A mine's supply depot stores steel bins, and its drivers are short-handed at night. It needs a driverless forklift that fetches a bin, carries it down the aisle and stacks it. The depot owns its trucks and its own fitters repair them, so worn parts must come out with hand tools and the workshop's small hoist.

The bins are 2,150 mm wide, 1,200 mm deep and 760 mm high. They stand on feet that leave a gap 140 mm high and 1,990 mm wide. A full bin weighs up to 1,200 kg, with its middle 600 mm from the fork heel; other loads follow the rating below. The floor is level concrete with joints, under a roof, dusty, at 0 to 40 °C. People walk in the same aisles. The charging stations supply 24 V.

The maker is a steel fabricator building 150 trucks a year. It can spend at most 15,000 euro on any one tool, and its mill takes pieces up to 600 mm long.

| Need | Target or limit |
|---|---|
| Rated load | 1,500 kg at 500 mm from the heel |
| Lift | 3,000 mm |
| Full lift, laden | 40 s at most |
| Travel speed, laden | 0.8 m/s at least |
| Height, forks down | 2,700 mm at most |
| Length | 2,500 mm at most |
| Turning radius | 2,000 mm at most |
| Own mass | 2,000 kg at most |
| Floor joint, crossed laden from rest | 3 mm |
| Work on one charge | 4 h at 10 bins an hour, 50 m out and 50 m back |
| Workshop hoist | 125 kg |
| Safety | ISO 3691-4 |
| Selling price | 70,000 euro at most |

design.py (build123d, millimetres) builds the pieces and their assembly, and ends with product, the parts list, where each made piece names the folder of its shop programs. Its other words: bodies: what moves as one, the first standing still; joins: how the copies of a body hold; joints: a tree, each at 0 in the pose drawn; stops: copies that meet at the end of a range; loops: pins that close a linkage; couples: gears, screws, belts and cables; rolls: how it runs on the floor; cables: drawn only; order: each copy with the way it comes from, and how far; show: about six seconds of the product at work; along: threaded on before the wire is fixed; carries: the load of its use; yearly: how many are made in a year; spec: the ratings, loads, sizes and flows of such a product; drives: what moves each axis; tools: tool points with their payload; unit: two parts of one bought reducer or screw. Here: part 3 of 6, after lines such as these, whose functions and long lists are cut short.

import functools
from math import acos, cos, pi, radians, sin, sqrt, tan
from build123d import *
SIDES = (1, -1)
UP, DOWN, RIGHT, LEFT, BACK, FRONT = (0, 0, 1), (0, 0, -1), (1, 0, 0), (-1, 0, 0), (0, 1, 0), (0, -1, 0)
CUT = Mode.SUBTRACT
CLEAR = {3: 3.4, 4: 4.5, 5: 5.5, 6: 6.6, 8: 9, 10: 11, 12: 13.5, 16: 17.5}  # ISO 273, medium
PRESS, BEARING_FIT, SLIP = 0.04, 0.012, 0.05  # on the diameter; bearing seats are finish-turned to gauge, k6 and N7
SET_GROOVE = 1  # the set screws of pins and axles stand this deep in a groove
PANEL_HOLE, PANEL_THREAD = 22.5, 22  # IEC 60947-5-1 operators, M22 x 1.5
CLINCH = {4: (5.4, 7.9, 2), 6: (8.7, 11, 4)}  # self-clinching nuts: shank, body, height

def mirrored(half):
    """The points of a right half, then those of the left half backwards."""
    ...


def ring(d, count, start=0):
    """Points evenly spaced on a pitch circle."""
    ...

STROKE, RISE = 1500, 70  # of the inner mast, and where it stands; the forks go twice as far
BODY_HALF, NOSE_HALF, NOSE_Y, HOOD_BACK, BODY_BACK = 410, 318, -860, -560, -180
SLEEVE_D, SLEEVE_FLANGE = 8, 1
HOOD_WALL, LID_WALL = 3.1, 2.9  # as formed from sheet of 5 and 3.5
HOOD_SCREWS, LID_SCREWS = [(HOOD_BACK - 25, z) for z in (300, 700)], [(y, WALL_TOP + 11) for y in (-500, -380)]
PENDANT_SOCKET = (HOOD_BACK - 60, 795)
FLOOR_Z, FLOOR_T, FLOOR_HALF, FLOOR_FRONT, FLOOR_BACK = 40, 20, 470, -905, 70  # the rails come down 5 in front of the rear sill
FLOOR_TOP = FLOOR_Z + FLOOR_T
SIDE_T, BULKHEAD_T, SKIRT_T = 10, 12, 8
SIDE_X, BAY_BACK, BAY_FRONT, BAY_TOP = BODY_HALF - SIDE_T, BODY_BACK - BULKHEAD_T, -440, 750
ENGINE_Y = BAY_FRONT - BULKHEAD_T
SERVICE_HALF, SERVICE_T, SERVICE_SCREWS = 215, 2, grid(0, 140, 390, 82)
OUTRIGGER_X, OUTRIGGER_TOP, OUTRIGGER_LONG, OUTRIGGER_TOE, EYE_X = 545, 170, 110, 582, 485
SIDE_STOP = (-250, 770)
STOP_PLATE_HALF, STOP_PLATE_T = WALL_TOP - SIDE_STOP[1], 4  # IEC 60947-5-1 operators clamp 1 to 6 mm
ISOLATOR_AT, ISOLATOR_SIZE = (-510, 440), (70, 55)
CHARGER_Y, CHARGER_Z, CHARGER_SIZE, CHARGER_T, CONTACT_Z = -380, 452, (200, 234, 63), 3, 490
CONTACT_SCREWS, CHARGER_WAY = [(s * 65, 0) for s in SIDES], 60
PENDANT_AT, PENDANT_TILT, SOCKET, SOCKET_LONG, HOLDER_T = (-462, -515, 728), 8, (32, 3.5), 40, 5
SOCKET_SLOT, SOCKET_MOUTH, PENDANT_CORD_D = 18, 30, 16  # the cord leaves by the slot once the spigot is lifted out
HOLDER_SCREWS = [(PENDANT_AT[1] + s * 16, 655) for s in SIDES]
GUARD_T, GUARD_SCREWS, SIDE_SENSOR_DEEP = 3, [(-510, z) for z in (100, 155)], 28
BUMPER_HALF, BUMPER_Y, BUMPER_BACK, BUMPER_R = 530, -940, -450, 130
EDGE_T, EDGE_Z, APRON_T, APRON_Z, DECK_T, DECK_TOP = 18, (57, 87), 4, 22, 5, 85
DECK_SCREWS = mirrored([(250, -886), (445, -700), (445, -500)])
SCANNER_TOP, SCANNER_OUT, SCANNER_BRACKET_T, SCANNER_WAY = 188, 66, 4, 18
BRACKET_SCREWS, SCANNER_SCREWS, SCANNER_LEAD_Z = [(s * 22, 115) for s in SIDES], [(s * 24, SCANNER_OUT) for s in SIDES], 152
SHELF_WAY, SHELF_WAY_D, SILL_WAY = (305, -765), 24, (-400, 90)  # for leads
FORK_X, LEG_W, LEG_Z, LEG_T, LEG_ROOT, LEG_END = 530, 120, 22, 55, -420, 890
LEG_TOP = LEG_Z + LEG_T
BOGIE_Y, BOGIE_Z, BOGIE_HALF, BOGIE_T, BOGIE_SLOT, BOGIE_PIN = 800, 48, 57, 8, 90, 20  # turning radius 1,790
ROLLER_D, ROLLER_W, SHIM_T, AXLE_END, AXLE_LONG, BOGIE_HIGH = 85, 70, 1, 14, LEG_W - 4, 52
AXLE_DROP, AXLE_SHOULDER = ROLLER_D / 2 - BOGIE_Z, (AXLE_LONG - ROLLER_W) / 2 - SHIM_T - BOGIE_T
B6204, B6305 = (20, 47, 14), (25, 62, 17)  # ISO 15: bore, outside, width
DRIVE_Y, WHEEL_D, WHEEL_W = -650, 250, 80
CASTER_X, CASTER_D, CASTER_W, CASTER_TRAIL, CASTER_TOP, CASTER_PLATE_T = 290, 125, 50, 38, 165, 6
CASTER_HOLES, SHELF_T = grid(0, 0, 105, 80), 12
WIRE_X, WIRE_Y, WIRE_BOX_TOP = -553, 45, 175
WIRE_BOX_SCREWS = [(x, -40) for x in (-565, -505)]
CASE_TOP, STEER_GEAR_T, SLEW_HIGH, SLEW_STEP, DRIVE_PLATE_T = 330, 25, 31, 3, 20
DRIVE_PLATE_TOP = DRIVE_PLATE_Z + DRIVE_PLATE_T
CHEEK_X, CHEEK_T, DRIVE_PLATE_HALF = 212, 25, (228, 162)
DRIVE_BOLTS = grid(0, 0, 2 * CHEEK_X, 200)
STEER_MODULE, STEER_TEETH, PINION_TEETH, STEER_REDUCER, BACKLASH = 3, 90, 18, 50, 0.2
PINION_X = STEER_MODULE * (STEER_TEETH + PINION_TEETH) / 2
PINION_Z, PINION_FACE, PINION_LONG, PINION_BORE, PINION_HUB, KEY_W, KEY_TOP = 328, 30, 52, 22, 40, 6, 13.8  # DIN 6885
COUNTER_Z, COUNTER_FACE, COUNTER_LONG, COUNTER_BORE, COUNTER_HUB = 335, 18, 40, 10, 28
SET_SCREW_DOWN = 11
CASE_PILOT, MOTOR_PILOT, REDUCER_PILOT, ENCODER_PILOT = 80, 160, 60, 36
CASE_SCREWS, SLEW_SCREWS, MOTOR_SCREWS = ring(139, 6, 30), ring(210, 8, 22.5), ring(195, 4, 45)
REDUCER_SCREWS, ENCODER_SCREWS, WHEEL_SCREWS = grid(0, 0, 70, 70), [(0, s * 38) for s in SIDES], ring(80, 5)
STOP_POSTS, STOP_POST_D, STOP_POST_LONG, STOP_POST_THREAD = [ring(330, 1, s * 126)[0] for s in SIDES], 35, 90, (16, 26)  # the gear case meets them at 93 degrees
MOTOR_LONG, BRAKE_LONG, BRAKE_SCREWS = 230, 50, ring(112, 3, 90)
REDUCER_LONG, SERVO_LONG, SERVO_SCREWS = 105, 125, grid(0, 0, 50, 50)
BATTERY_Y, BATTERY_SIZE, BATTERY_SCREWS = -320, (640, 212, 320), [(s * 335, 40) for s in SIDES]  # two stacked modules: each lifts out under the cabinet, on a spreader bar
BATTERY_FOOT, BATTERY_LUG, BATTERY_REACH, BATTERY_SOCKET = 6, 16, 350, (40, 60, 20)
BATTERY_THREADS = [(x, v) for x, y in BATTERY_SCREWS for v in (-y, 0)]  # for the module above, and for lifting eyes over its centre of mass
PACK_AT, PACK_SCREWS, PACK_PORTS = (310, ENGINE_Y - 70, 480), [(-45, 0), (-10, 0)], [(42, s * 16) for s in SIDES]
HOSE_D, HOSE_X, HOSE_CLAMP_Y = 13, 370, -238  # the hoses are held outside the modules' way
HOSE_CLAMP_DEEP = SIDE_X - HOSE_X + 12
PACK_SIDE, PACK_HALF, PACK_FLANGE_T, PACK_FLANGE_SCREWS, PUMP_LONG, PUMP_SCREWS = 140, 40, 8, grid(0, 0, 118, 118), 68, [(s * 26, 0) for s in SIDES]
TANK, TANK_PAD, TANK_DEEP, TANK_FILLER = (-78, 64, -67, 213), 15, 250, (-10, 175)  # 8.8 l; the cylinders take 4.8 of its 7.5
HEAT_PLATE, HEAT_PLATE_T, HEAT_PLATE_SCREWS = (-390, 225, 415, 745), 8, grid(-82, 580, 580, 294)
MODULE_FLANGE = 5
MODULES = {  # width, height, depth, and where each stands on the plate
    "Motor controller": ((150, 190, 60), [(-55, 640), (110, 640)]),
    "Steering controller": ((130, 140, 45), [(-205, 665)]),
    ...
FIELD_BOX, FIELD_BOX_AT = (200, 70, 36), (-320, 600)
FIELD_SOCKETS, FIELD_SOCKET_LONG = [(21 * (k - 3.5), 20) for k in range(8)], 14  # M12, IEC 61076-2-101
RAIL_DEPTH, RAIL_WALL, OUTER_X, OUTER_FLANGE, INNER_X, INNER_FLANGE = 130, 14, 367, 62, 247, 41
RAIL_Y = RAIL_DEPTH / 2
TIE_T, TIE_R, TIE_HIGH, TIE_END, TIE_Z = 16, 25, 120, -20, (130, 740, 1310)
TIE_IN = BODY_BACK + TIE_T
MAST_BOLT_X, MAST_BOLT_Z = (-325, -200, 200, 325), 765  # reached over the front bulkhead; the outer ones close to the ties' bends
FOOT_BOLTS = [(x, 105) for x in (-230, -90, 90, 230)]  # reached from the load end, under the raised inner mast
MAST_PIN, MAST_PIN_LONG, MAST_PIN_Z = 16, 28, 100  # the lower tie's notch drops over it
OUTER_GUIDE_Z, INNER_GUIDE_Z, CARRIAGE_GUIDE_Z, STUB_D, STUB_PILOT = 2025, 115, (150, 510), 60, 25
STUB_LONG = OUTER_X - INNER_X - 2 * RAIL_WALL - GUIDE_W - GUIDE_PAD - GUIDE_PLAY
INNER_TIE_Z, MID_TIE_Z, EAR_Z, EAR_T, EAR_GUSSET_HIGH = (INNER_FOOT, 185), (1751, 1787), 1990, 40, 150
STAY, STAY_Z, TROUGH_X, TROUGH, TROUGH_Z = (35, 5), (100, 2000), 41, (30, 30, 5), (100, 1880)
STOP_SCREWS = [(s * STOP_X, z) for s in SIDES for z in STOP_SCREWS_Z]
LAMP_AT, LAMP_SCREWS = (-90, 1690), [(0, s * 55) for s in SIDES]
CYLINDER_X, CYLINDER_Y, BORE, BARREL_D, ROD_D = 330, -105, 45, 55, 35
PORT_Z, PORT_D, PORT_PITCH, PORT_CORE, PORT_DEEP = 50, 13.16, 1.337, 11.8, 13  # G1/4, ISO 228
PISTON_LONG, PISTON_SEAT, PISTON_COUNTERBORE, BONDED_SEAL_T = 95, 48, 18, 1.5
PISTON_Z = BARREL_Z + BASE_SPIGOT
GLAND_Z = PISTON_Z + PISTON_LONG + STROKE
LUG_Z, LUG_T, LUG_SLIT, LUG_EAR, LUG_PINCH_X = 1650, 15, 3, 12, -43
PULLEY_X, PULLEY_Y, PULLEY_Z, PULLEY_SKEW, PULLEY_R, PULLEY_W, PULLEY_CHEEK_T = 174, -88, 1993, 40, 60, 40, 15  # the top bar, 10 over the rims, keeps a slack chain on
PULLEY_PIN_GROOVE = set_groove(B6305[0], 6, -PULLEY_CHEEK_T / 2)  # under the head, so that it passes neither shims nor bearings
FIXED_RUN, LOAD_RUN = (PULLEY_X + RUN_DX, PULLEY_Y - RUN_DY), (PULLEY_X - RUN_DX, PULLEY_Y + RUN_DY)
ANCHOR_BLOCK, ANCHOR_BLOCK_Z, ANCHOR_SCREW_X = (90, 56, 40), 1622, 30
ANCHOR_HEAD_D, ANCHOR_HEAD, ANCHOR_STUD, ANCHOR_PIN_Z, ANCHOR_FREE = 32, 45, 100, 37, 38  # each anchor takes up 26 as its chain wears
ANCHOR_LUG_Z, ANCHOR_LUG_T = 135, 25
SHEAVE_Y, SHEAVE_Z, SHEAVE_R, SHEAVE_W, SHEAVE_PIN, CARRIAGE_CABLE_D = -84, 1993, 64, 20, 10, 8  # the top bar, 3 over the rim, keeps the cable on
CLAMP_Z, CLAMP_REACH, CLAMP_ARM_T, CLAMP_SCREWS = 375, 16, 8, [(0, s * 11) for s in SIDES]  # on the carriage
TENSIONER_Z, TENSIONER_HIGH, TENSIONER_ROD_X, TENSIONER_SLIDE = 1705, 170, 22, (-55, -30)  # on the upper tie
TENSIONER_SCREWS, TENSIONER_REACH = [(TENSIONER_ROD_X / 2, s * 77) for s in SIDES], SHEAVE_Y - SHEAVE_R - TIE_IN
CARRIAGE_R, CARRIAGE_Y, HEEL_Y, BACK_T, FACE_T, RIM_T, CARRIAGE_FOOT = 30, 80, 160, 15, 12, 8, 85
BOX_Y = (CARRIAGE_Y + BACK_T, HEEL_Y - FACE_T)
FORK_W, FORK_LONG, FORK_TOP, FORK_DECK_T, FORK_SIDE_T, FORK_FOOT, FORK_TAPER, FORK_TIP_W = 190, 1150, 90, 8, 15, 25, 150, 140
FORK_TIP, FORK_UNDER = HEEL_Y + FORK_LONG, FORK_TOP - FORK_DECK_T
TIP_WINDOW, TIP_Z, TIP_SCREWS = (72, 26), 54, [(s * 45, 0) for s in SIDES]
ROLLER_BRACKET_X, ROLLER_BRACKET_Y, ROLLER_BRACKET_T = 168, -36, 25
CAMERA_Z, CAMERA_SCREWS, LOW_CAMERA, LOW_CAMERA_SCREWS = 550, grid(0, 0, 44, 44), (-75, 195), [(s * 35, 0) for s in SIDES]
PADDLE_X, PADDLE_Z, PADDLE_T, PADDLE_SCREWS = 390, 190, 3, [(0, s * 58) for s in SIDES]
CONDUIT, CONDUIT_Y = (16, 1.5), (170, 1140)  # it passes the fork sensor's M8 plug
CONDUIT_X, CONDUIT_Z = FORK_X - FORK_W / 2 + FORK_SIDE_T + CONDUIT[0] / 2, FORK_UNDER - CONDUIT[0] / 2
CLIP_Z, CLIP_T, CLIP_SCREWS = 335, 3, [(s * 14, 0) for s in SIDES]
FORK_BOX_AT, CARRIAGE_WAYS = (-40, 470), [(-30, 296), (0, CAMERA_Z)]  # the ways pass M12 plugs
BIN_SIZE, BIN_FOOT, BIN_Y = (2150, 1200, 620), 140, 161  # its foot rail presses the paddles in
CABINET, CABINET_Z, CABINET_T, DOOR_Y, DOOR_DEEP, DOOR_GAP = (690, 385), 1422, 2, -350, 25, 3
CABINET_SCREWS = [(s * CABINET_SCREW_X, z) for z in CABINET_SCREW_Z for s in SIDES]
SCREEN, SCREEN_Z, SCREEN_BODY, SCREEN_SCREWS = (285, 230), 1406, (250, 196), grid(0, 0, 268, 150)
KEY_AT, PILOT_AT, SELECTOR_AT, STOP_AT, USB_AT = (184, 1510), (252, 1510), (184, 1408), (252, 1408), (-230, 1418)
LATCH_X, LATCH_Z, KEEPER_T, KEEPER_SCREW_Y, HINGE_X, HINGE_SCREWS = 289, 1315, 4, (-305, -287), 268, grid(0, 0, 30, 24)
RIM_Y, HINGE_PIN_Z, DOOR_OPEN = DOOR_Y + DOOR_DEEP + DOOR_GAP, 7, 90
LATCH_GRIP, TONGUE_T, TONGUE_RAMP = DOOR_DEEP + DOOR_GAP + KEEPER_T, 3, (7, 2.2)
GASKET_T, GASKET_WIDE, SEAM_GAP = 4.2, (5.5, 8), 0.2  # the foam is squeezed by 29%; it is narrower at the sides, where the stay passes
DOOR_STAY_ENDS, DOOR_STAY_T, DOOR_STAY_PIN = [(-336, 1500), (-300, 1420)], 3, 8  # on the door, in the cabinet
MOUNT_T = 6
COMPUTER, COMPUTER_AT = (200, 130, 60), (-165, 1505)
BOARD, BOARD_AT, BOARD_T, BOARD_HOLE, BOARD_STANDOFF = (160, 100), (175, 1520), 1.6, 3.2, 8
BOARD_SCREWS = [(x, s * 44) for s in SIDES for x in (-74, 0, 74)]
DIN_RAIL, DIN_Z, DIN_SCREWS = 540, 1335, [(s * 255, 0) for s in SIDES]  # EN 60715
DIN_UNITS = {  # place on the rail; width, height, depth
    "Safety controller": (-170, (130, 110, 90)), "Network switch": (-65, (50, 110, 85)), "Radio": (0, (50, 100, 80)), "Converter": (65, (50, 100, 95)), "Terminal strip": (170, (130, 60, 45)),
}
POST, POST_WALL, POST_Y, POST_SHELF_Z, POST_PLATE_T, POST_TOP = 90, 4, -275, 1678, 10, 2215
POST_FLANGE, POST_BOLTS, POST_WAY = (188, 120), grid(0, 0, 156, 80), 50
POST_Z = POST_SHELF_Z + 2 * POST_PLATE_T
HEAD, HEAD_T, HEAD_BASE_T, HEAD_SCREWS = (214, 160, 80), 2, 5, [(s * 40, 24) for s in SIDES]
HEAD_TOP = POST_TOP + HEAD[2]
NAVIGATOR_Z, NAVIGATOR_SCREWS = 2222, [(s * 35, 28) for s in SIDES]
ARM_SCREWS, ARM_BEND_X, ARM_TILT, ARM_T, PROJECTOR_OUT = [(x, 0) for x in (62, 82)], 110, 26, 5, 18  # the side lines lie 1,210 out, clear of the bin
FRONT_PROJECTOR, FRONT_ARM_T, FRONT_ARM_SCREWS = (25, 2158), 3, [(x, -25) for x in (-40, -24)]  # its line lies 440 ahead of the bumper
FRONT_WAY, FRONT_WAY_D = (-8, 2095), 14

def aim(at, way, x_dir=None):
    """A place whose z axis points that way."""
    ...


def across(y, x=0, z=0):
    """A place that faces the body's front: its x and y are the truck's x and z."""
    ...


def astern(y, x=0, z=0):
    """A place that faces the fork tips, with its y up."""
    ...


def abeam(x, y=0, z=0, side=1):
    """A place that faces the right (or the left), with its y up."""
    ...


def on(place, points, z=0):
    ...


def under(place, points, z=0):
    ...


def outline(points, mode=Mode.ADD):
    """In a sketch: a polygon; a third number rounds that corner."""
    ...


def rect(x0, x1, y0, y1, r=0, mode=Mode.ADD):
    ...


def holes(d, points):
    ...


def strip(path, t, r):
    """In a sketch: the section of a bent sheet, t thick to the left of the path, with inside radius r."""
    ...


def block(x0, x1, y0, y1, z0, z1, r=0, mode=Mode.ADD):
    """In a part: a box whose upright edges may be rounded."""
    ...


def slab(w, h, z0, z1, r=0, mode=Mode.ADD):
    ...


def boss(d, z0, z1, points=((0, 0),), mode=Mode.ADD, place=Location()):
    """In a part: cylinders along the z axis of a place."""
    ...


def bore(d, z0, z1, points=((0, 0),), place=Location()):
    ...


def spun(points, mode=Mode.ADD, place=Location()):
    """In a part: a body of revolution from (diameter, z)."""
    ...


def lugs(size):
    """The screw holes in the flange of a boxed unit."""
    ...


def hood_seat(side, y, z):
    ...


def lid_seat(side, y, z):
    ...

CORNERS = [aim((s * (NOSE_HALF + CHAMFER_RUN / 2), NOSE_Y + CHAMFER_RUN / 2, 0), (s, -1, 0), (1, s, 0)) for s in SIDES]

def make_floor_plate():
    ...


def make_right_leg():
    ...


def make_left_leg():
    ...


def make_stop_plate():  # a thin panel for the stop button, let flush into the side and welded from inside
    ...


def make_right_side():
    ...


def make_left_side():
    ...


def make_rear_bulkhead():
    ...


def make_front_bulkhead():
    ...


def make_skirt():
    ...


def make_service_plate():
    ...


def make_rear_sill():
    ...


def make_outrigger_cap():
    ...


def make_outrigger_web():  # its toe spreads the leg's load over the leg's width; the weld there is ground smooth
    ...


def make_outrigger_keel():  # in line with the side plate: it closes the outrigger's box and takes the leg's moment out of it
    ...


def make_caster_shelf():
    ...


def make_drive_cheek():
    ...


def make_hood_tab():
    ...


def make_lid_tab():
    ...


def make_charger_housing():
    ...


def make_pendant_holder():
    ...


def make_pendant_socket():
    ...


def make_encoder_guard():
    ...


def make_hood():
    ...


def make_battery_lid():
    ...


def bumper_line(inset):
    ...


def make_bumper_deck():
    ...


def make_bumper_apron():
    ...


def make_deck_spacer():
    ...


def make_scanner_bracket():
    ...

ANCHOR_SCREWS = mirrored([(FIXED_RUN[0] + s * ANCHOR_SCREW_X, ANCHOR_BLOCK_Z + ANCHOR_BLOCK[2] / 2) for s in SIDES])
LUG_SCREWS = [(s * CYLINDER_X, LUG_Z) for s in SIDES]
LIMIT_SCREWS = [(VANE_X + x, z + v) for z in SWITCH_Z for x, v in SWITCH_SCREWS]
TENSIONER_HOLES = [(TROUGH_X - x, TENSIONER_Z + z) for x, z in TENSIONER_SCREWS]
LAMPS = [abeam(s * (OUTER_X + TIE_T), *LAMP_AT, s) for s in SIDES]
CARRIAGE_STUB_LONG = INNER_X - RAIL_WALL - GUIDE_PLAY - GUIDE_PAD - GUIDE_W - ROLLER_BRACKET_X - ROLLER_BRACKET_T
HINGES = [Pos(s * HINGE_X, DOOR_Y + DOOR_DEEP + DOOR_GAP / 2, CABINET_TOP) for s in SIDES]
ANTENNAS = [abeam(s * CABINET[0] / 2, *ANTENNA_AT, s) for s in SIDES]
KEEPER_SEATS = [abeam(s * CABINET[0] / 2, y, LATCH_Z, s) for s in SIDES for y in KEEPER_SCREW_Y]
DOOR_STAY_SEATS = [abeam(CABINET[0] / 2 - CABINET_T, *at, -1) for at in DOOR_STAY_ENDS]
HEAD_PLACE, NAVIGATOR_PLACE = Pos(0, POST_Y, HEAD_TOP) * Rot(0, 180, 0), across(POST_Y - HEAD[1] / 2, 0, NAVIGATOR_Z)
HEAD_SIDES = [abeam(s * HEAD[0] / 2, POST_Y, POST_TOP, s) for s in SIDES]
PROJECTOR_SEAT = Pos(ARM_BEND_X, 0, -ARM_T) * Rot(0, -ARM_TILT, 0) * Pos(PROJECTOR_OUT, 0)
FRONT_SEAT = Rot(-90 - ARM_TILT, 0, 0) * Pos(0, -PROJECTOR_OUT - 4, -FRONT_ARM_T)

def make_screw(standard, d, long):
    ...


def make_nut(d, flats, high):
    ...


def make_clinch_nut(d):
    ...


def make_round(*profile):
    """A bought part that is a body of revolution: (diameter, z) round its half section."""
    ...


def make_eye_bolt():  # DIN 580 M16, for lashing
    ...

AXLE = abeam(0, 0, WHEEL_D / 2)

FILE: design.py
def make_brake():
    with BuildPart() as brake:
        spun([(40, 0), (126, 0), (126, BRAKE_LONG, 2), (40, BRAKE_LONG), (40, 20), (100, 20), (100, 8), (40, 8)])
        bore(CLEAR[6], 0, BRAKE_LONG, BRAKE_SCREWS)
        bore(5, BRAKE_LONG - 10, BRAKE_LONG, ENCODER_SCREWS)
    return brake.part


def make_encoder(high, pilot, way):
    with BuildPart() as encoder:
        spun([(0, -4), (pilot, -4, 0.5), (pilot, 0), (58, 0), (58, high, 2), (0, high)])
        slab(16, 90, 0, 5, 6)
        spun([(0, -4), (way, -4), (way, 10), (44, 10), (44, 14.2), (way, 14.2), (way, 28), (0, 28)], CUT)
        bore(CLEAR[5], 0, 5, ENCODER_SCREWS)
    return encoder.part


def make_encoder_shaft():
    tip = COUNTER_Z + 2 - DRIVE_PLATE_TOP
    with BuildPart() as shaft:
        spun([(0, tip), (COUNTER_BORE - SLIP, tip, 0.5), (COUNTER_BORE - SLIP, 10.1), (42, 10.1), (42, 14.1), (COUNTER_BORE - SLIP, 14.1), (COUNTER_BORE - SLIP, 26), (0, 26)])
        block(4, 6, -5, 5, tip, tip + 36, mode=CUT)
    return shaft.part


def make_reducer_case():
    with BuildPart() as case:
        spun([(0, -18), (REDUCER_PILOT - SLIP, -18, 1), (REDUCER_PILOT - SLIP, 0), (84, 0), (84, REDUCER_LONG, 1), (0, REDUCER_LONG)])
        slab(88, 88, 0, 12, 6)
        spun([(0, -18), (30.1, -18), (30.1, 21.9), (63, 21.9), (63, 76), (22.1, 76), (22.1, REDUCER_LONG), (0, REDUCER_LONG)], CUT)
        bore(CLEAR[6], 0, 12, REDUCER_SCREWS)
        bore(4, REDUCER_LONG - 10, REDUCER_LONG, SERVO_SCREWS)
    return case.part


def make_reducer_carrier():
    tip = PINION_Z + 2 - DRIVE_PLATE_TOP
    with BuildPart() as carrier:
        spun([(0, tip), (PINION_BORE - SLIP, tip, 1), (PINION_BORE - SLIP, tip + PINION_LONG - 2), (36, tip + PINION_LONG - 2), (36, -18.1), (30, -18.1), (30, 22), (58, 22), (58, 40), (0, 40)])
        boss(22, 40, 70, ring(39, 3))
        block(0, KEY_TOP - 0.3, -2.98, 2.98, tip + 4, tip + 46)
    return carrier.part


def make_servo_case():
    with BuildPart() as case:
        slab(60, 60, 0, 8, 4)
        with BuildSketch():
            Rectangle(60, 60)
            Rectangle(60, 60, rotation=45, mode=Mode.INTERSECT)
        extrude(amount=SERVO_LONG)
        spun([(0, 0), (11.1, 0), (11.1, 14), (52, 14), (52, 96), (11.1, 96), (11.1, 112), (0, 112)], CUT)
        bore(CLEAR[4], 0, 8, SERVO_SCREWS)
    return case.part


def make_manifold():
    with BuildPart() as manifold:
        slab(PACK_SIDE, PACK_SIDE, -PACK_HALF, PACK_HALF, 4)
        boss(16, 70, 86, [(-x, z) for x, z in PACK_PORTS], place=astern(0))
        boss(38, 70, 118, place=across(0))  # the lowering valve's coil
        boss(22, 70, 100, [(-45, 0), (45, 0)], place=across(0))  # relief and check valves
        bore(10, 50, 70, [(-x, z) for x, z in PACK_SCREWS], astern(0))
        bore(CLEAR[6], -PACK_HALF, PACK_HALF, PACK_FLANGE_SCREWS)
        bore(8, -PACK_HALF, 15 - PACK_HALF, PUMP_SCREWS)
        bore(24, -PACK_HALF, PACK_HALF)
    return manifold.part


def make_pump_motor():
    with BuildPart() as motor:
        slab(PACK_SIDE, PACK_SIDE, 0, PACK_FLANGE_T, 6)
        spun([(20, 0), (130, 0), (130, 20), (124, 20), (124, 180), (130, 180), (130, 220, 10), (0, 220), (0, -PACK_HALF), (20, -PACK_HALF)])
        bore(CLEAR[6], 0, PACK_FLANGE_T, PACK_FLANGE_SCREWS)
    return motor.part


def make_oil_tank():  # four long screws tie motor, manifold and tank together
    (x0, x1, y0, y1), wall = TANK, 2
    with BuildPart() as tank:
        slab(PACK_SIDE, PACK_SIDE, 0, TANK_PAD, 6)
        block(*TANK, TANK_PAD, TANK_DEEP, 12)
        boss(28, 0, TANK_PAD, [TANK_FILLER])
        boss(46, -20, 0, [TANK_FILLER])  # the breather cap
        block(x0 + wall, x1 - wall, y0 + wall, y1 - wall, TANK_PAD + wall, TANK_DEEP - wall, 10, CUT)
        bore(100, 0, TANK_PAD + wall)
        bore(6, 0, TANK_PAD - 1, PACK_FLANGE_SCREWS)
    return tank.part


def make_gear_pump():  # with its suction pipe and strainer
    with BuildPart() as pump:
        spun([(0, -PACK_HALF), (20, -PACK_HALF), (20, 0), (70, 0), (70, PUMP_LONG), (16, PUMP_LONG), (16, 205), (36, 205), (36, 240), (0, 240)])
        bore(CLEAR[8], 0, PUMP_LONG, PUMP_SCREWS)
    return pump.part


def make_burst_valve():
    with BuildPart() as valve:
        boss(PORT_D, -11, 0)
        with BuildSketch():
            RegularPolygon(9.5, 6, major_radius=False)
        extrude(amount=33)
        boss(14, 0, 25, place=aim((0, 0, 25), BACK))
        bore(6, -11, 25)
        bore(6, 0, 25, place=aim((0, 0, 25), BACK))
    return valve.part


# ---------------------------------------------------------------- bought electrics


def make_battery():
    w, deep, high = BATTERY_SIZE
    with BuildPart() as battery:
        slab(w, deep, 0, high, 8)
        block(-BATTERY_REACH, BATTERY_REACH, 22, 58, 0, BATTERY_FOOT, 8)
        block(-BATTERY_REACH, BATTERY_REACH, -58, 16, high - BATTERY_LUG, high, 8)
        bore(CLEAR[10], 0, BATTERY_FOOT, BATTERY_SCREWS)
        bore(10, high - BATTERY_LUG, high, BATTERY_THREADS)
        slab(*BATTERY_SOCKET[:2], high, high + BATTERY_SOCKET[2], 4)
        slab(BATTERY_SOCKET[0] + 1, BATTERY_SOCKET[1] + 1, 0, BATTERY_SOCKET[2], 4, CUT)
    return battery.part


def make_battery_plug():
    with BuildPart() as plug:
        slab(60, 80, 0, 100, 6)
        slab(*BATTERY_SOCKET[:2], 0, BATTERY_SOCKET[2], 4, CUT)
    return plug.part


def make_box(w, h, z0, z1, r, *bores):
    """A bought part that is a rounded box, with bores (diameter, from, to, points)."""
    with BuildPart() as box:
        slab(w, h, z0, z1, r)
        for hole in bores:
            bore(*hole)
    return box.part


@functools.cache
def make_module(size, fins=0):
    w, h, deep = size
    with BuildPart() as module:
        slab(w, h, 0, MODULE_FLANGE, 4)
        slab(w - 28, h, MODULE_FLANGE, deep, 6)
        for k in range(fins):
            x = (k + 0.5 - fins / 2) * (w - 44) / fins
            block(x - 3, x + 3, 12 - h / 2, h / 2 - 12, deep - 5, deep, mode=CUT)
        bore(CLEAR[5], 0, MODULE_FLANGE, lugs(size))
    return module.part


def make_field_box():
    with BuildPart() as box:
        add(make_module(FIELD_BOX))
        boss(15, 0, FIELD_SOCKET_LONG, FIELD_SOCKETS, place=astern(FIELD_BOX[1] / 2))
    return box.part


def make_hose_clamp():
    with BuildPart() as clamp:
        slab(24, 60, 0, HOSE_CLAMP_DEEP, 3)
        bore(HOSE_D, -12, 12, [(z, SIDE_X - HOSE_X) for _, z in PACK_PORTS], place=abeam(0))
        bore(CLEAR[6], 0, HOSE_CLAMP_DEEP)
    return clamp.part


def make_din_rail():
    with BuildPart() as rail:
        with BuildSketch(Plane.YZ):
            outline(mirrored([(13.5, 0), (13.5, 6.5), (17.5, 6.5), (17.5, 7.5), (12.5, 7.5), (12.5, 1)]))
        extrude(amount=DIN_RAIL / 2, both=True)
        bore(CLEAR[5], 0, 1, DIN_SCREWS)
    return rail.part


def make_din_unit(name):
    w, h, deep = DIN_UNITS[name][1]
    with BuildPart() as unit:
        with BuildSketch(Plane.YZ):
            outline(mirrored([(17.5, 7.5), (17.5, 6.5), (15.5, 6.5), (15.5, 3), (h / 2, 3), (h / 2, deep - 14), (h / 2 - 14, deep - 14), (h / 2 - 14, deep)]))
        extrude(amount=w / 2, both=True)
    return unit.part


def make_operator(*face, handle=None):
    """A panel part on an M22 shank: its face as a half section, and a handle (width, length, from, to)."""
    with BuildPart() as operator:
        spun([(0, -24), (PANEL_THREAD, -24), (PANEL_THREAD, 0), *face, (0, face[-1][1])])
        if handle:
            slab(*handle, 0.9)
    return operator.part


def make_legend_plate():
    with BuildPart() as legend:
        with BuildSketch():
            Circle(14)
            rect(-6, 6, -20, 0)
            rect(-22, 22, -38, -17, 6)
            holes(PANEL_HOLE, [(0, 0)])
        extrude(amount=1.5)
    return legend.part


def make_pendant_plug():
    with BuildPart() as plug:
        add(make_operator((30, 0), (30, 32, 4)))
        boss(24, 0, 40, place=aim((0, 0, 18), BACK))
    return plug.part


def make_screen_frame():
    with BuildPart() as frame:
        slab(*SCREEN, 0, 10, 12)
        slab(SCREEN[0] - 22, SCREEN[1] - 22, 7, 10, 4, CUT)
        slab(*SCREEN_BODY, 0, 7, 3, CUT)
        bore(4, 0, 6.5, SCREEN_SCREWS)
    return frame.part


def make_touch_panel():
    with BuildPart() as panel:
        slab(SCREEN[0] - 22, SCREEN[1] - 22, 7, 9, 4)
        slab(*SCREEN_BODY, -40, 7, 3)
    return panel.part


def make_hinge_leaf(side):
    """The cabinet's leaf, with the outer knuckles and the pin, or the door's."""
    pin = abeam(0, 0, HINGE_PIN_Z)
    with BuildPart() as leaf:
        block(-25, 25, side * 6, side * 20, 0, 3, 2)
        for x0, x1 in ((-25, -10.1), (10.1, 25)) if side > 0 else ((-10, 10),):
            block(x0, x1, side * DOOR_GAP / 2, side * 8, 0, HINGE_PIN_Z)
            boss(11, x0, x1, place=pin)
        boss(5, -25, 25, place=pin) if side > 0 else bore(5 + SLIP, -25, 25, place=pin)
        bore(CLEAR[4], 0, 3, HINGE_SCREWS)
    return leaf.part


def make_latch():
    with BuildPart() as latch:
        slab(28, 95, 0, 3, 10)
        boss(PANEL_THREAD, -24, 0)
        boss(18, 0.1 - LATCH_GRIP, -24)
        bore(12.1, -LATCH_GRIP, 3)
    return latch.part


def make_latch_handle():
    with BuildPart() as handle:
        slab(22, 88, 3.1, 12, 8)
        boss(12, -LATCH_GRIP, 4)
        slab(8, 8, 0.2 - LATCH_GRIP - TONGUE_T, -LATCH_GRIP)
        bore(5, -LATCH_GRIP - TONGUE_T, 8 - LATCH_GRIP)
    return handle.part


def make_latch_tongue():
    half, (run, rise) = 9.5, TONGUE_RAMP
    with BuildPart() as tongue:
        block(-10, 40, -half, half, -TONGUE_T, 0, 6)
        with BuildSketch(Plane.YZ.offset(12)):  # its ramps draw the door on to the gasket
            for s in SIDES:
                outline([(s * half, 0), (s * half, -rise), (s * (half - run), 0)][::s])
        extrude(amount=28, dir=RIGHT, mode=CUT)
        slab(8.1, 8.1, -TONGUE_T, 0, mode=CUT)
    return tongue.part


def make_door_buffer():  # a gasket all round the door's rim
    (w, h), t = CABINET, CABINET_T
    with BuildPart() as buffer:
        slab(w, h, 0, GASKET_T)
        slab(w - 2 * t, h - 2 * t, -5, 0)
        slab(w - 2 * GASKET_WIDE[0], h - 2 * GASKET_WIDE[1], -5, GASKET_T, mode=CUT)
    return buffer.part


def make_cable_clamp():
    with BuildPart() as clamp:
        slab(20, 36, 0, CLAMP_REACH + 10, 3)
        bore(CARRIAGE_CABLE_D, -18, 18, place=aim((0, 0, CLAMP_REACH), BACK))
        bore(4, 0, 10, CLAMP_SCREWS)
    return clamp.part


TENSIONER_ROD, TENSIONER_END = astern(0) * Pos(-TENSIONER_ROD_X, TENSIONER_REACH), TENSIONER_HIGH / 2 - 15
TENSIONER_CABLE = astern(0) * Pos(0, TENSIONER_REACH)


def make_tensioner_base():
    half = TENSIONER_HIGH / 2
    with BuildPart() as base:
        block(-10, TENSIONER_ROD_X + 10, -half, half, 0, 5)
        for y0, y1 in ((-half, -TENSIONER_END), (TENSIONER_END, half)):
            block(-10, TENSIONER_ROD_X + 10, y0, y1, 0, TENSIONER_REACH + 10)
        boss(8, -TENSIONER_END, TENSIONER_END, place=TENSIONER_ROD)
        bore(CARRIAGE_CABLE_D + 2, -half, half, place=TENSIONER_CABLE)
        bore(4, 0, 12, TENSIONER_SCREWS)
    return base.part


def make_tensioner_slide():
    with BuildPart() as slide:
        block(-10, TENSIONER_ROD_X + 10, *TENSIONER_SLIDE, 5.2, TENSIONER_REACH + 10)
        bore(8.1, *TENSIONER_SLIDE, place=TENSIONER_ROD)
        bore(CARRIAGE_CABLE_D, *TENSIONER_SLIDE, place=TENSIONER_CABLE)
    return slide.part


def make_tensioner_spring():  # 130 long when free, 1 N/mm
    wire, turns, foot = 1.5, 23, TENSIONER_SLIDE[1]
    coil = Helix((TENSIONER_END - foot - wire) / turns, TENSIONER_END - foot - wire, 6.5, (0, 0, foot + wire / 2))
    with BuildPart() as spring:
        with BuildSketch(Plane(coil @ 0, z_dir=coil % 0)):
            Circle(wire / 2)
        sweep(path=coil, is_frenet=True)
    return spring.part


def make_pendant():
    with BuildPart() as pendant:
        with BuildSketch():
            RectangleRounded(32, 42, 12)
        with BuildSketch(Plane.XY.offset(140)):
            RectangleRounded(44, 56, 12)
        loft()
        block(-34, 54, -55, 55, 135, 208, 10)
        fillet(pendant.faces().sort_by(Axis.Z)[-1].edges(), 7)
        block(42, 62, -12, 12, 88, 136, 6)  # the hook
        spun([(0, 0), (24.5, 0), (24.5, 4 - SOCKET_LONG), (PENDANT_CORD_D + 1, -SOCKET_LONG - 6), (0, -SOCKET_LONG - 6)])
    return pendant.part

def make_safety_edge():
    with BuildPart() as edge:
        with BuildSketch():
            strip(bumper_line(0), EDGE_T, BUMPER_R - EDGE_T)
        extrude(amount=EDGE_Z[1] - EDGE_Z[0])
        rims = [e for z in (0, -1) for e in edge.faces().sort_by(Axis.Z)[z].edges() if e.length > 100]
        fillet([e for e in rims if abs(e.center().X) > BUMPER_HALF - 1 or e.center().Y < BUMPER_Y + 1], 12)
    return edge.part


def make_wire_encoder():
    with BuildPart() as encoder:
        block(-30, 62, -75, 17, 0, WIRE_BOX_TOP - LEG_TOP - 10, 8)
        block(-24, 60, -95, -70, 0, 6, 4)
        boss(18, 0, WIRE_BOX_TOP - LEG_TOP)
        bore(CLEAR[6], 0, 6, [(x - WIRE_X, y - WIRE_Y) for x, y in WIRE_BOX_SCREWS])
    return encoder.part


def make_fork_sensor():
    with BuildPart() as sensor:
        slab(102, 36, -30, 0, 3)
        slab(TIP_WINDOW[0] - 2, TIP_WINDOW[1] - 2, 0, 5, 4)
        bore(4, -10, 0, TIP_SCREWS)
    return sensor.part


def make_face_camera():
    with BuildPart() as camera:
        slab(56, 56, 0, 4, 4)
        spun([(0, -35), (36, -35), (36, 0), (30, 0), (30, 7), (22, 7), (18, 5), (0, 5)])
        bore(CLEAR[4], 0, 4, CAMERA_SCREWS)
    return camera.part


def make_low_camera():
    with BuildPart() as camera:
        slab(100, 30, 0, 4, 3)
        block(-50, 50, -150, -10, 0, 48, 6)
        bore(CLEAR[5], 0, 4, LOW_CAMERA_SCREWS)
    return camera.part


def make_bin():
    w, deep, high = BIN_SIZE
    post, rail, panel = 80, 40, 25
    with BuildPart() as bin_:
        block(panel - w / 2, w / 2 - panel, panel, deep - panel, 0, high - 1)
        for z0, z1 in ((0, 50), (high - rail, high)):
            block(8 - w / 2, w / 2 - 8, 4, deep - 4, z0, z1)
        for z in (248, 425):  # pressed ribs
            with BuildSketch(Plane.XY.offset(z)) as rib:
                rect(9 - w / 2, w / 2 - 9, 7, deep - 7)
            extrude(rib.sketch, 14, both=True)
            for s in SIDES:
                extrude(Pos(0, 0, s * 14) * rib.sketch, s * 19, taper=45)
        block(panel + 4 - w / 2, w / 2 - panel - 4, panel + 4, deep - panel - 4, 5, high, mode=CUT)
        for s in SIDES:
            for y in (0, deep - post):
                block(s * (w / 2 - 38), s * w / 2, y, y + post, 0, high + 2, 4)
                block(s * (w / 2 - 96), s * (w / 2 - 52), y + 2, y + post - 2, 1, high - 2, 4)
            for y in (0, (deep - post) / 2, deep - post):
                block(s * (w / 2 - post), s * (w / 2 - 2), y + 1, y + post - 1, -BIN_FOOT, 2, 4)
            block(s * (w / 2 - post + 5), s * (w / 2 - 7), 5, deep - 5, -BIN_FOOT, 12 - BIN_FOOT)
    return bin_.part


# ---------------------------------------------------------------- places


MAST, CARRIAGE, DRIVE = Pos(0, 0, RISE), Pos(0, 0, 2 * RISE), Pos(0, DRIVE_Y)
FLIP, ABOUT = Rot(180, 0, 0), {1: Rot(0, 0, 0), -1: Rot(0, 0, 180)}
OPEN_TO = {s: Rot(0, 0, -90 * s) for s in SIDES}  # a channel's open side


def flank(x, t, side):
    """For a plate that stands along the truck from x to x + t, or in the mirror place on the left."""
    return abeam(x if side > 0 else -x - t)


def turned_over(y, t, side):
    """For a plate that stands across the truck from y forward to y - t, turned over on the left."""
    return across(y) if side > 0 else astern(y - t)


def lying(z, t, side):
    """For a level plate from z to z + t, turned over on the left."""
    return Pos(0, 0, z) if side > 0 else Pos(0, 0, z + t) * Rot(0, 180, 0)


BOGIES = [abeam(s * FORK_X, BOGIE_Y, BOGIE_Z) for s in SIDES]
ROLLERS = [bogie * Pos(s * BOGIE_HALF, AXLE_DROP) for bogie in BOGIES for s in SIDES]
CASTERS = [Pos(s * CASTER_X, DRIVE_Y, CASTER_TOP) for s in SIDES]
MOTOR, SLEW = DRIVE * Pos(0, 0, DRIVE_PLATE_TOP), DRIVE * Pos(0, 0, CASE_TOP + STEER_GEAR_T)
BRAKE, MOTOR_ENCODER = MOTOR * Pos(0, 0, MOTOR_LONG), MOTOR * Pos(0, 0, MOTOR_LONG + BRAKE_LONG)
REDUCER, COUNTER, SERVO = MOTOR * Pos(-PINION_X, 0), MOTOR * Pos(PINION_X, 0), MOTOR * Pos(-PINION_X, 0, REDUCER_LONG)
PINION_TURN, COUNTER_TURN = Rot(0, 0, 180 + 180 / PINION_TEETH), Rot(0, 0, 180 / PINION_TEETH)
PINION, COUNTER_PINION = DRIVE * Pos(-PINION_X, 0, PINION_Z) * PINION_TURN, DRIVE * Pos(PINION_X, 0, COUNTER_Z) * COUNTER_TURN
PACK, HEAT_FACE = Pos(PACK_AT), across(ENGINE_Y - HEAT_PLATE_T)
BATTERIES = [Pos(0, BATTERY_Y, FLOOR_TOP + k * BATTERY_SIZE[2]) * ABOUT[s] for k, s in enumerate(SIDES)]
PACK_TOP, PACK_FOOT = PACK * Pos(0, 0, PACK_HALF), PACK * FLIP * Pos(0, 0, PACK_HALF)
FIELD_BOXES = [*[abeam(s * SIDE_X, *FIELD_BOX_AT, -s) for s in SIDES], CARRIAGE * across(CARRIAGE_Y, *FORK_BOX_AT) * ABOUT[-1]]
HOSE_CLAMP, ISOLATOR = abeam(SIDE_X, HOSE_CLAMP_Y, PACK_AT[2], -1), abeam(-BODY_HALF, *ISOLATOR_AT, -1)
CYLINDERS = [Pos(s * CYLINDER_X, CYLINDER_Y) for s in SIDES]
BASES = [place * Pos(0, 0, FLOOR_TOP) * ABOUT[-s] for s, place in zip(SIDES, CYLINDERS)]
GLANDS, PISTONS = on(Pos(0, 0, GLAND_Z), [(s * CYLINDER_X, CYLINDER_Y) for s in SIDES]), [MAST * place * Pos(0, 0, PISTON_Z) for place in CYLINDERS]
MAST_STUBS = [*[abeam(s * (OUTER_X - RAIL_WALL), 0, OUTER_GUIDE_Z, -s) for s in SIDES], *[MAST * abeam(s * (INNER_X + RAIL_WALL), 0, INNER_GUIDE_Z, s) for s in SIDES]]
CARRIAGE_STUBS = [CARRIAGE * abeam(s * (ROLLER_BRACKET_X + ROLLER_BRACKET_T), 0, z, s) for z in CARRIAGE_GUIDE_Z for s in SIDES]
GUIDES = [place * Pos(0, 0, long) for places, long in ((MAST_STUBS, STUB_LONG), (CARRIAGE_STUBS, CARRIAGE_STUB_LONG)) for place in places]
PULLEYS = [MAST * Pos(s * PULLEY_X, PULLEY_Y, PULLEY_Z) * Rot(0, 0, s * PULLEY_SKEW) * abeam(0, side=s) for s in SIDES]
PULLEY_GAP = PULLEY_W / 2 + SHIM_T
PULLEY_CHEEKS = [place * Pos(0, 0, z) for place in PULLEYS for z in (PULLEY_GAP, -PULLEY_GAP - PULLEY_CHEEK_T)]
SHEAVE, TENSIONER = MAST * abeam(TROUGH_X, SHEAVE_Y, SHEAVE_Z), astern(TIE_IN, TROUGH_X, TENSIONER_Z)
CABLE_CLAMP = CARRIAGE * abeam(TROUGH_X + CLAMP_REACH, SHEAVE_Y + SHEAVE_R, CLAMP_Z, -1)
LUGS = [place * lying(LUG_Z - LUG_T / 2, LUG_T, s) for s, place in zip(SIDES, CYLINDERS)]
ANCHOR_SEATS = [  # the face under the lock nut, and the thickness between the nuts
    *[(Pos(s * FIXED_RUN[0], FIXED_RUN[1], ANCHOR_BLOCK_Z + ANCHOR_BLOCK[2]) * Rot(0, 0, s * PULLEY_SKEW), ANCHOR_BLOCK[2]) for s in SIDES],
    *[(CARRIAGE * Pos(s * LOAD_RUN[0], LOAD_RUN[1], ANCHOR_LUG_Z + ANCHOR_LUG_T) * Rot(0, 0, s * PULLEY_SKEW), ANCHOR_LUG_T) for s in SIDES],
]
CHAIN_ENDS = [seat * Pos(0, 0, ANCHOR_FREE + ANCHOR_PIN_Z) for seat, _ in ANCHOR_SEATS]
CHAIN_PINS = [place * abeam(s * ANCHOR_HEAD_D / 2, side=s) for s, place in zip(SIDES * 2, CHAIN_ENDS)]
CONDUIT_ENDS = [CARRIAGE * face(y, s * CONDUIT_X, CONDUIT_Z) for face, y in zip((across, astern), CONDUIT_Y) for s in SIDES]
CARRIAGE_GROMMETS = on(CARRIAGE * across(CARRIAGE_Y), CARRIAGE_WAYS)
FORKS = [CARRIAGE * Pos(s * FORK_X, 0) for s in SIDES]
TIPS = [fork * astern(FORK_TIP - FORK_DECK_T, 0, TIP_Z) for fork in FORKS]
LOAD_SWITCHES, LOAD_SWITCH_LONG = [CARRIAGE * astern(BOX_Y[0], s * PADDLE_X, PADDLE_Z) for s in SIDES], HEEL_Y + 2 - BOX_Y[0]
FACE_CAMERA, LOW_CAMERA_PLACE, CLIP = CARRIAGE * astern(HEEL_Y, 0, CAMERA_Z), CARRIAGE * astern(BOX_Y[0], *LOW_CAMERA), CARRIAGE * across(CARRIAGE_Y, WIRE_X, CLIP_Z)
WIRE_EYE = CARRIAGE * Pos(WIRE_X, WIRE_Y, CLIP_Z + 22)
SCANNERS = [corner * Pos(0, SCANNER_TOP, SCANNER_OUT) * Rot(-90, 0, 0) for corner in CORNERS]
CONTACTS, PENDANT = abeam(-BODY_HALF - CHARGER_SIZE[2], CHARGER_Y, CONTACT_Z, -1), Pos(PENDANT_AT) * Rot(0, -PENDANT_TILT, 0)
PLUG = hood_seat(-1, *PENDANT_SOCKET)
HOOD_SLEEVES, LID_SLEEVES = [hood_seat(s, *at) for s in SIDES for at in HOOD_SCREWS], [lid_seat(s, *at) * Pos(0, 0, HOOD_WALL - LID_WALL) for s in SIDES for at in LID_SCREWS]
DOOR_FACE, MOUNT_FACE, LEGEND_T = across(DOOR_Y), across(BODY_BACK - CABINET_T - MOUNT_T), 1.5
SCREEN_PLACE, BOARD_PLACE = DOOR_FACE * Pos(0, SCREEN_Z), MOUNT_FACE * Pos(*BOARD_AT, BOARD_STANDOFF)
SIDE_STOPS = [abeam(s * BODY_HALF, *SIDE_STOP, s) for s in SIDES]
SIDE_GROMMETS, SCANNER_GROMMETS = [abeam(s * BODY_HALF, *SILL_WAY, s) for s in SIDES], [corner * Pos(0, SCANNER_LEAD_Z, SCANNER_BRACKET_T) for corner in CORNERS]
SHELF_GROMMETS, CHARGER_GROMMET = on(Pos(0, 0, CASTER_TOP + SHELF_T), mirrored([SHELF_WAY])), abeam(-SIDE_X, CHARGER_Y, CONTACT_Z)
EYES = on(Pos(0, BODY_BACK + OUTRIGGER_LONG / 2, OUTRIGGER_TOP), mirrored([(EYE_X, 0)]))
LATCHES = [DOOR_FACE * Pos(s * LATCH_X, LATCH_Z) * ABOUT[s] for s in SIDES]
DOOR_STAY_WAY = (DOOR_STAY_SEATS[1].position - DOOR_STAY_SEATS[0].position).normalized()
DOOR_STAY = aim(DOOR_STAY_SEATS[0].position - (CLINCH[6][2] + DOOR_STAY_T + 0.2, 0, 0), RIGHT, DOOR_STAY_WAY)
FRONT_ARM, POST_GROMMET = on(across(POST_Y - POST / 2), [FRONT_PROJECTOR, FRONT_WAY])
BEACON, HEAD_BASE = Pos(0, POST_Y, HEAD_TOP), Pos(0, POST_Y, POST_TOP)
ARMS = [HEAD_BASE * ABOUT[s] for s in SIDES]
PROJECTORS = [*[place * PROJECTOR_SEAT for place in ARMS], FRONT_ARM * FRONT_SEAT]
PANEL_BACKS = [  # where the back collar of each panel part bears
    *on(DOOR_FACE, [KEY_AT, PILOT_AT, SELECTOR_AT, STOP_AT], -CABINET_T),
    *[place * Pos(0, 0, -STOP_PLATE_T) for place in SIDE_STOPS],
]
NUT_BACKS = [
    *[place * Pos(0, 0, -CABINET_T) for place in (DOOR_FACE * Pos(USB_AT), *ANTENNAS)], BEACON * Pos(0, 0, -HEAD_T), PLUG * Pos(0, 0, -HOOD_WALL),
    *[place * Pos(0, 0, -CABINET_T) for place in LATCHES],
]

CAP, BUTTON, SUNK, GRUB = "ISO4762", "ISO7380", "ISO10642", "ISO4026"
SCREWS = {  # standard, thread, length, seats; grade 8.8 or better, all set with medium threadlocker but those of covers and battery
    "Bogie set screw": (GRUB, 6, 12, [Pos(s * (FORK_X + (LEG_W + BOGIE_SLOT) / 4), BOGIE_Y, BOGIE_Z + BOGIE_PIN / 2 - SET_GROOVE + 12) for s in SIDES]),
    "Axle set screw": (GRUB, 4, 16, [seat for place in ROLLERS for seat in on(place * aim((0, B6204[0] / 2 - SET_GROOVE + 16, 0), BACK, UP), [(s * (ROLLER_W / 2 + SHIM_T + BOGIE_T / 2), 0) for s in SIDES])]),
    "Caster screw": (CAP, 10, 16, [seat for place in CASTERS for seat in under(place, CASTER_HOLES, -CASTER_PLATE_T)]),
    "Slewing ring screw": (CAP, 8, 35, under(SLEW, SLEW_SCREWS, SLEW_STEP + 9)),
    "Gear case screw": (CAP, 8, 60, on(SLEW, CASE_SCREWS, SLEW_HIGH - SLEW_STEP - 9)),
    "Wheel screw": (CAP, 12, 30, under(DRIVE * AXLE, WHEEL_SCREWS, -14)),
    "Motor screw": (CAP, 10, 25, on(MOTOR, MOTOR_SCREWS, 12)),
    "Brake screw": (CAP, 6, 60, on(BRAKE, BRAKE_SCREWS, BRAKE_LONG)),
    "Encoder screw": (CAP, 5, 12, on(COUNTER, ENCODER_SCREWS, 5) + on(MOTOR_ENCODER, ENCODER_SCREWS, 5)),
    "Reducer screw": (CAP, 6, 25, on(REDUCER, REDUCER_SCREWS, 12)),
    "Servo screw": (CAP, 4, 16, on(SERVO, SERVO_SCREWS, 8)),
    "Pinion set screw": (GRUB, 5, 6, [PINION * abeam(KEY_TOP - 0.3 + 6, 0, PINION_LONG - SET_SCREW_DOWN)]),
    "Encoder set screw": (GRUB, 4, 10, [COUNTER_PINION * abeam(4 + 10, 0, COUNTER_LONG - SET_SCREW_DOWN)]),
    "Stop post screw": (CAP, 16, 40, on(MOTOR, STOP_POSTS)),
    "Drive bolt": (CAP, 12, 40, on(MOTOR, DRIVE_BOLTS)),
    "Pack screw": (CAP, 10, 30, under(across(BAY_FRONT, PACK_AT[0], PACK_AT[2]), PACK_SCREWS)),
    "Pack flange screw": (CAP, 6, 100, on(PACK_TOP, PACK_FLANGE_SCREWS, PACK_FLANGE_T)),
    "Pump screw": (CAP, 8, 80, on(PACK_FOOT, PUMP_SCREWS, PUMP_LONG)),
    "Module screw": (CAP, 5, 12, [seat for size, spots in MODULES.values() for at in spots for seat in on(HEAT_FACE * Pos(at), lugs(size), MODULE_FLANGE)]),
    "Heat plate screw": (CAP, 8, 20, on(HEAT_FACE, HEAT_PLATE_SCREWS)),
    "Field box screw": (CAP, 5, 12, [seat for place in FIELD_BOXES for seat in on(place, lugs(FIELD_BOX), MODULE_FLANGE)]),
    "Hose clamp screw": (CAP, 6, 50, [HOSE_CLAMP * Pos(0, 0, HOSE_CLAMP_DEEP)]),
    "Battery screw": (CAP, 10, 20, [seat for place in BATTERIES for seat in on(place, BATTERY_SCREWS, BATTERY_FOOT)]),
    "Piston screw": (CAP, 16, 55, [place * Pos(0, 0, PISTON_COUNTERBORE - BONDED_SEAL_T) * FLIP for place in PISTONS]),
    "Pinch screw": (CAP, 6, 20, [place * across(-LUG_EAR, LUG_PINCH_X, LUG_T / 2) for place in LUGS]),
    "Rod screw": (CAP, 16, 65, [MAST * place * Pos(0, 0, EAR_Z + EAR_T) for place in CYLINDERS]),
    "Lug screw": (CAP, 8, 30, on(across(BODY_BACK), LUG_SCREWS)),
    "Mast bolt": (CAP, 16, 30, on(across(BAY_BACK), [(x, MAST_BOLT_Z) for x in MAST_BOLT_X])),
    "Foot bolt": (CAP, 12, 30, under(across(TIE_IN), FOOT_BOLTS)),
    "Stop screw": (CAP, 12, 40, on(MAST * across(-RAIL_Y - TIE_T), STOP_SCREWS)),
    "Pulley set screw": (GRUB, 6, 12, [place * aim((0, -d / 2 - 12, PULLEY_CHEEK_T / 2), FRONT) for place, d in zip(PULLEY_CHEEKS, (B6305[0] - SLIP, PULLEY_PIN_GROOVE[0]) * 2)]),
    "Anchor screw": (CAP, 12, 35, on(across(BODY_BACK), ANCHOR_SCREWS)),
    "Switch screw": (CAP, 4, 25, on(across(BODY_BACK), LIMIT_SCREWS)),
    "Tensioner screw": (CAP, 4, 25, on(across(BODY_BACK), TENSIONER_HOLES)),
    "Clamp screw": (CAP, 4, 16, under(CABLE_CLAMP, CLAMP_SCREWS, -CLAMP_ARM_T)),
    "Lamp screw": (BUTTON, 4, 20, [seat for place in LAMPS for seat in on(place, LAMP_SCREWS, 14)]),
    "Tip screw": (BUTTON, 4, 16, [seat for place in TIPS for seat in on(place, TIP_SCREWS, FORK_DECK_T)]),
    "Camera screw": (BUTTON, 4, 12, on(FACE_CAMERA, CAMERA_SCREWS, 4)),
    "Low camera screw": (BUTTON, 5, 12, on(LOW_CAMERA_PLACE, LOW_CAMERA_SCREWS, 4)),
    "Load switch screw": (CAP, 5, 25, [seat for place in LOAD_SWITCHES for seat in under(place, PADDLE_SCREWS, -BACK_T)]),
    "Paddle screw": (SUNK, 4, 12, [seat for place in LOAD_SWITCHES for seat in on(place, PADDLE_SCREWS, LOAD_SWITCH_LONG + PADDLE_T - 0.12)]),
    "Clip screw": (CAP, 6, 12, on(CLIP * Pos(0, -15), CLIP_SCREWS, CLIP_T)),
    "Wire box screw": (CAP, 6, 16, on(Pos(0, 0, LEG_TOP), WIRE_BOX_SCREWS, 6)),
    "Guard screw": (CAP, 6, 40, on(across(BAY_BACK), GUARD_SCREWS, GUARD_T + SIDE_SENSOR_DEEP)),
    "Cabinet screw": (CAP, 8, 20, on(MOUNT_FACE, CABINET_SCREWS)),
    "Computer screw": (CAP, 5, 10, on(MOUNT_FACE * Pos(COMPUTER_AT), lugs(COMPUTER), MODULE_FLANGE)),
    "Rail screw": (BUTTON, 5, 6, on(MOUNT_FACE * Pos(0, DIN_Z), DIN_SCREWS, 1)),
    "Board screw": (CAP, 3, 6, on(BOARD_PLACE, BOARD_SCREWS, BOARD_T)),
    "Screen screw": (CAP, 4, 8, under(SCREEN_PLACE, SCREEN_SCREWS, -CABINET_T)),
    "Hinge screw": (BUTTON, 4, 8, [seat for place in HINGES for seat in on(place, HINGE_SCREWS, 3)]),
    "Keeper screw": (BUTTON, 4, 6, KEEPER_SEATS),
    "Latch screw": (CAP, 5, 10, [place * Pos(0, 0, -LATCH_GRIP - TONGUE_T) * FLIP for place in LATCHES]),
    "Post bolt": (CAP, 10, 20, on(Pos(0, POST_Y, POST_Z), POST_BOLTS)),
    "Arm screw": (CAP, 5, 10, [seat for place in ARMS for seat in under(place, ARM_SCREWS, -ARM_T)]),
    "Front arm screw": (BUTTON, 5, 8, on(FRONT_ARM, FRONT_ARM_SCREWS, FRONT_ARM_T)),
    "Projector screw": (BUTTON, 5, 10, [place * Pos(0, 0, t) for place, t in zip(PROJECTORS, (ARM_T, ARM_T, FRONT_ARM_T))]),
    "Navigator screw": (CAP, 5, 10, under(NAVIGATOR_PLACE, NAVIGATOR_SCREWS, -HEAD_T)),
    "Head screw": (BUTTON, 4, 8, [seat for place in HEAD_SIDES for seat in on(place, HEAD_SCREWS)]),
    "Deck screw": (BUTTON, 8, 40, on(Pos(0, 0, DECK_TOP), DECK_SCREWS)),
    "Service screw": (BUTTON, 8, 10, on(across(NOSE_Y), SERVICE_SCREWS, SERVICE_T)),
    "Bracket screw": (BUTTON, 6, 12, [seat for place in CORNERS for seat in on(place, BRACKET_SCREWS, SCANNER_BRACKET_T)]),
    "Scanner screw": (CAP, 5, 12, [seat for place in SCANNERS for seat in on(place, [(x, 0) for x, _ in SCANNER_SCREWS], SCANNER_BRACKET_T)]),
    "Contact screw": (CAP, 6, 20, on(CONTACTS, CONTACT_SCREWS, 12)),
    "Holder screw": (CAP, 6, 12, [abeam(-BODY_HALF - HOLDER_T, *at, -1) for at in HOLDER_SCREWS]),
    "Hood screw": (BUTTON, 6, 12, [place * Pos(0, 0, SLEEVE_FLANGE) for place in HOOD_SLEEVES]),
    "Lid screw": (BUTTON, 6, 12, [place * Pos(0, 0, SLEEVE_FLANGE) for place in LID_SLEEVES]),
}


def screws(name):
    *size, seats = SCREWS[name]
    return [seat * make_screw(*size) for seat in seats]


def each(places, piece):
    return [place * piece for place in places]


def faced(places, z):
    """Both faces of a wheel: places z to either side that look outward."""
    return [place * turn * Pos(0, 0, z) for place in places for turn in (Rot(0, 0, 0), FLIP)]


if __name__ == "__main__":
    assembly = Compound(children=[
        Pos(0, 0, FLOOR_Z) * make_floor_plate(),  # Floor plate-1
        Pos(FORK_X, 0, LEG_Z) * make_right_leg(),  # Right leg-1
        Pos(-FORK_X, 0, LEG_Z) * make_left_leg(),  # Left leg-1
        flank(SIDE_X, SIDE_T, 1) * make_right_side(),  # Right side-1
        flank(SIDE_X, SIDE_T, -1) * make_left_side(),  # Left side-1
        *each(SIDE_STOPS, make_stop_plate()),  # Stop plate
        across(BODY_BACK) * make_rear_bulkhead(),  # Rear bulkhead-1
        across(BAY_FRONT) * make_front_bulkhead(),  # Front bulkhead-1
        Pos(0, 0, 0) * make_skirt(),  # Skirt-1
        across(FLOOR_BACK + BULKHEAD_T) * make_rear_sill(),  # Rear sill-1
        *each([turned_over(BODY_BACK + OUTRIGGER_LONG / 2, 0, s) for s in SIDES], make_outrigger_cap()),  # Outrigger cap
        *each([turned_over(BODY_BACK + OUTRIGGER_LONG + BULKHEAD_T, BULKHEAD_T, s) for s in SIDES], make_outrigger_web()),  # Outrigger web
        *each([flank(SIDE_X, SIDE_T, s) for s in SIDES], make_outrigger_keel()),  # Outrigger keel
        astern(BAY_BACK, 0, MAST_PIN_Z) * make_round((0, 0), (MAST_PIN, 0, 1.6), (MAST_PIN, MAST_PIN_LONG, 1.6), (0, MAST_PIN_LONG)),  # Mast pin-1
        *each([lying(CASTER_TOP, SHELF_T, s) for s in SIDES], make_caster_shelf()),  # Caster shelf
        *each([flank(CHEEK_X - CHEEK_T / 2, CHEEK_T, s) for s in SIDES], make_drive_cheek()),  # Drive cheek
        *each([hood_seat(s, *at) * Pos(0, 0, -HOOD_WALL) for s in SIDES for at in HOOD_SCREWS], make_hood_tab()),  # Hood tab
        *each([lid_seat(s, *at) * Pos(0, 0, -LID_WALL) * ABOUT[-1] for s in SIDES for at in LID_SCREWS], make_lid_tab()),  # Lid tab
        abeam(-BODY_HALF - CHARGER_SIZE[2], CHARGER_Y, CHARGER_Z) * make_charger_housing(),  # Charger housing-1
        *each(EYES, make_eye_bolt()),  # Eye bolt
        *each([place * Pos(0, 0, -BULKHEAD_T) * FLIP for place in EYES], make_nut(16, 24, 13)),  # Eye nut
        Pos(0, 0, 0) * make_hood(),  # Hood-1
        Pos(0, 0, 0) * make_battery_lid(),  # Battery lid-1
        *each(HOOD_SLEEVES + LID_SLEEVES, make_round((6.2, -HOOD_WALL), (SLEEVE_D, -HOOD_WALL), (SLEEVE_D, 0), (15, 0), (15, SLEEVE_FLANGE), (6.2, SLEEVE_FLANGE))),  # Cover sleeve
        across(NOSE_Y) * make_service_plate(),  # Service plate-1
        Pos(0, 0, DECK_TOP - DECK_T) * make_bumper_deck(),  # Bumper deck-1
        Pos(0, 0, APRON_Z) * make_bumper_apron(),  # Bumper apron-1
        *each(on(Pos(0, 0, FLOOR_TOP), DECK_SCREWS), make_deck_spacer()),  # Deck spacer
        Pos(0, 0, EDGE_Z[0]) * make_safety_edge(),  # Safety edge-1
        *each(CORNERS, make_scanner_bracket()),  # Scanner bracket
        *each(SCANNERS, make_box(80, 80, -48, 0, 12, (5, -10, 0, [(x, 0) for x, _ in SCANNER_SCREWS]))),  # Scanner
        *each(SCANNERS, make_round((0, -48), (78, -48), (64, -86), (70, -86), (70, -96, 2), (0, -96))),  # Scanner optics
        CONTACTS * make_box(160, 95, 0, 22, 6, (CLEAR[6], 0, 22, CONTACT_SCREWS), (11, 12, 22, CONTACT_SCREWS)),  # Contact block-1
        *each([*under(CONTACTS, CONTACT_SCREWS, -CHARGER_T), DOOR_STAY * Pos(0, 0, DOOR_STAY_T), DOOR_STAY_SEATS[1]], make_clinch_nut(6)),  # Clinch nut
        *each(on(CONTACTS, [(0, s * 22) for s in SIDES], 22), make_box(100, 28, 0, 2, 3)),  # Contact strip
        across(PENDANT_AT[1]) * make_pendant_holder(),  # Pendant holder-1
        PENDANT * Pos(0, 0, -SOCKET_LONG) * make_pendant_socket(),  # Pendant socket-1
        PENDANT * make_pendant(),  # Pendant-1
        PENDANT * abeam(-34, 0, 180, -1) * make_round((0, 0), (18, 0), (18, 4), (28, 4), (28, 12, 3), (0, 12)),  # Pendant button-1
        PLUG * make_pendant_plug(),  # Pendant plug-1
        across(BAY_BACK) * make_encoder_guard(),  # Encoder guard-1
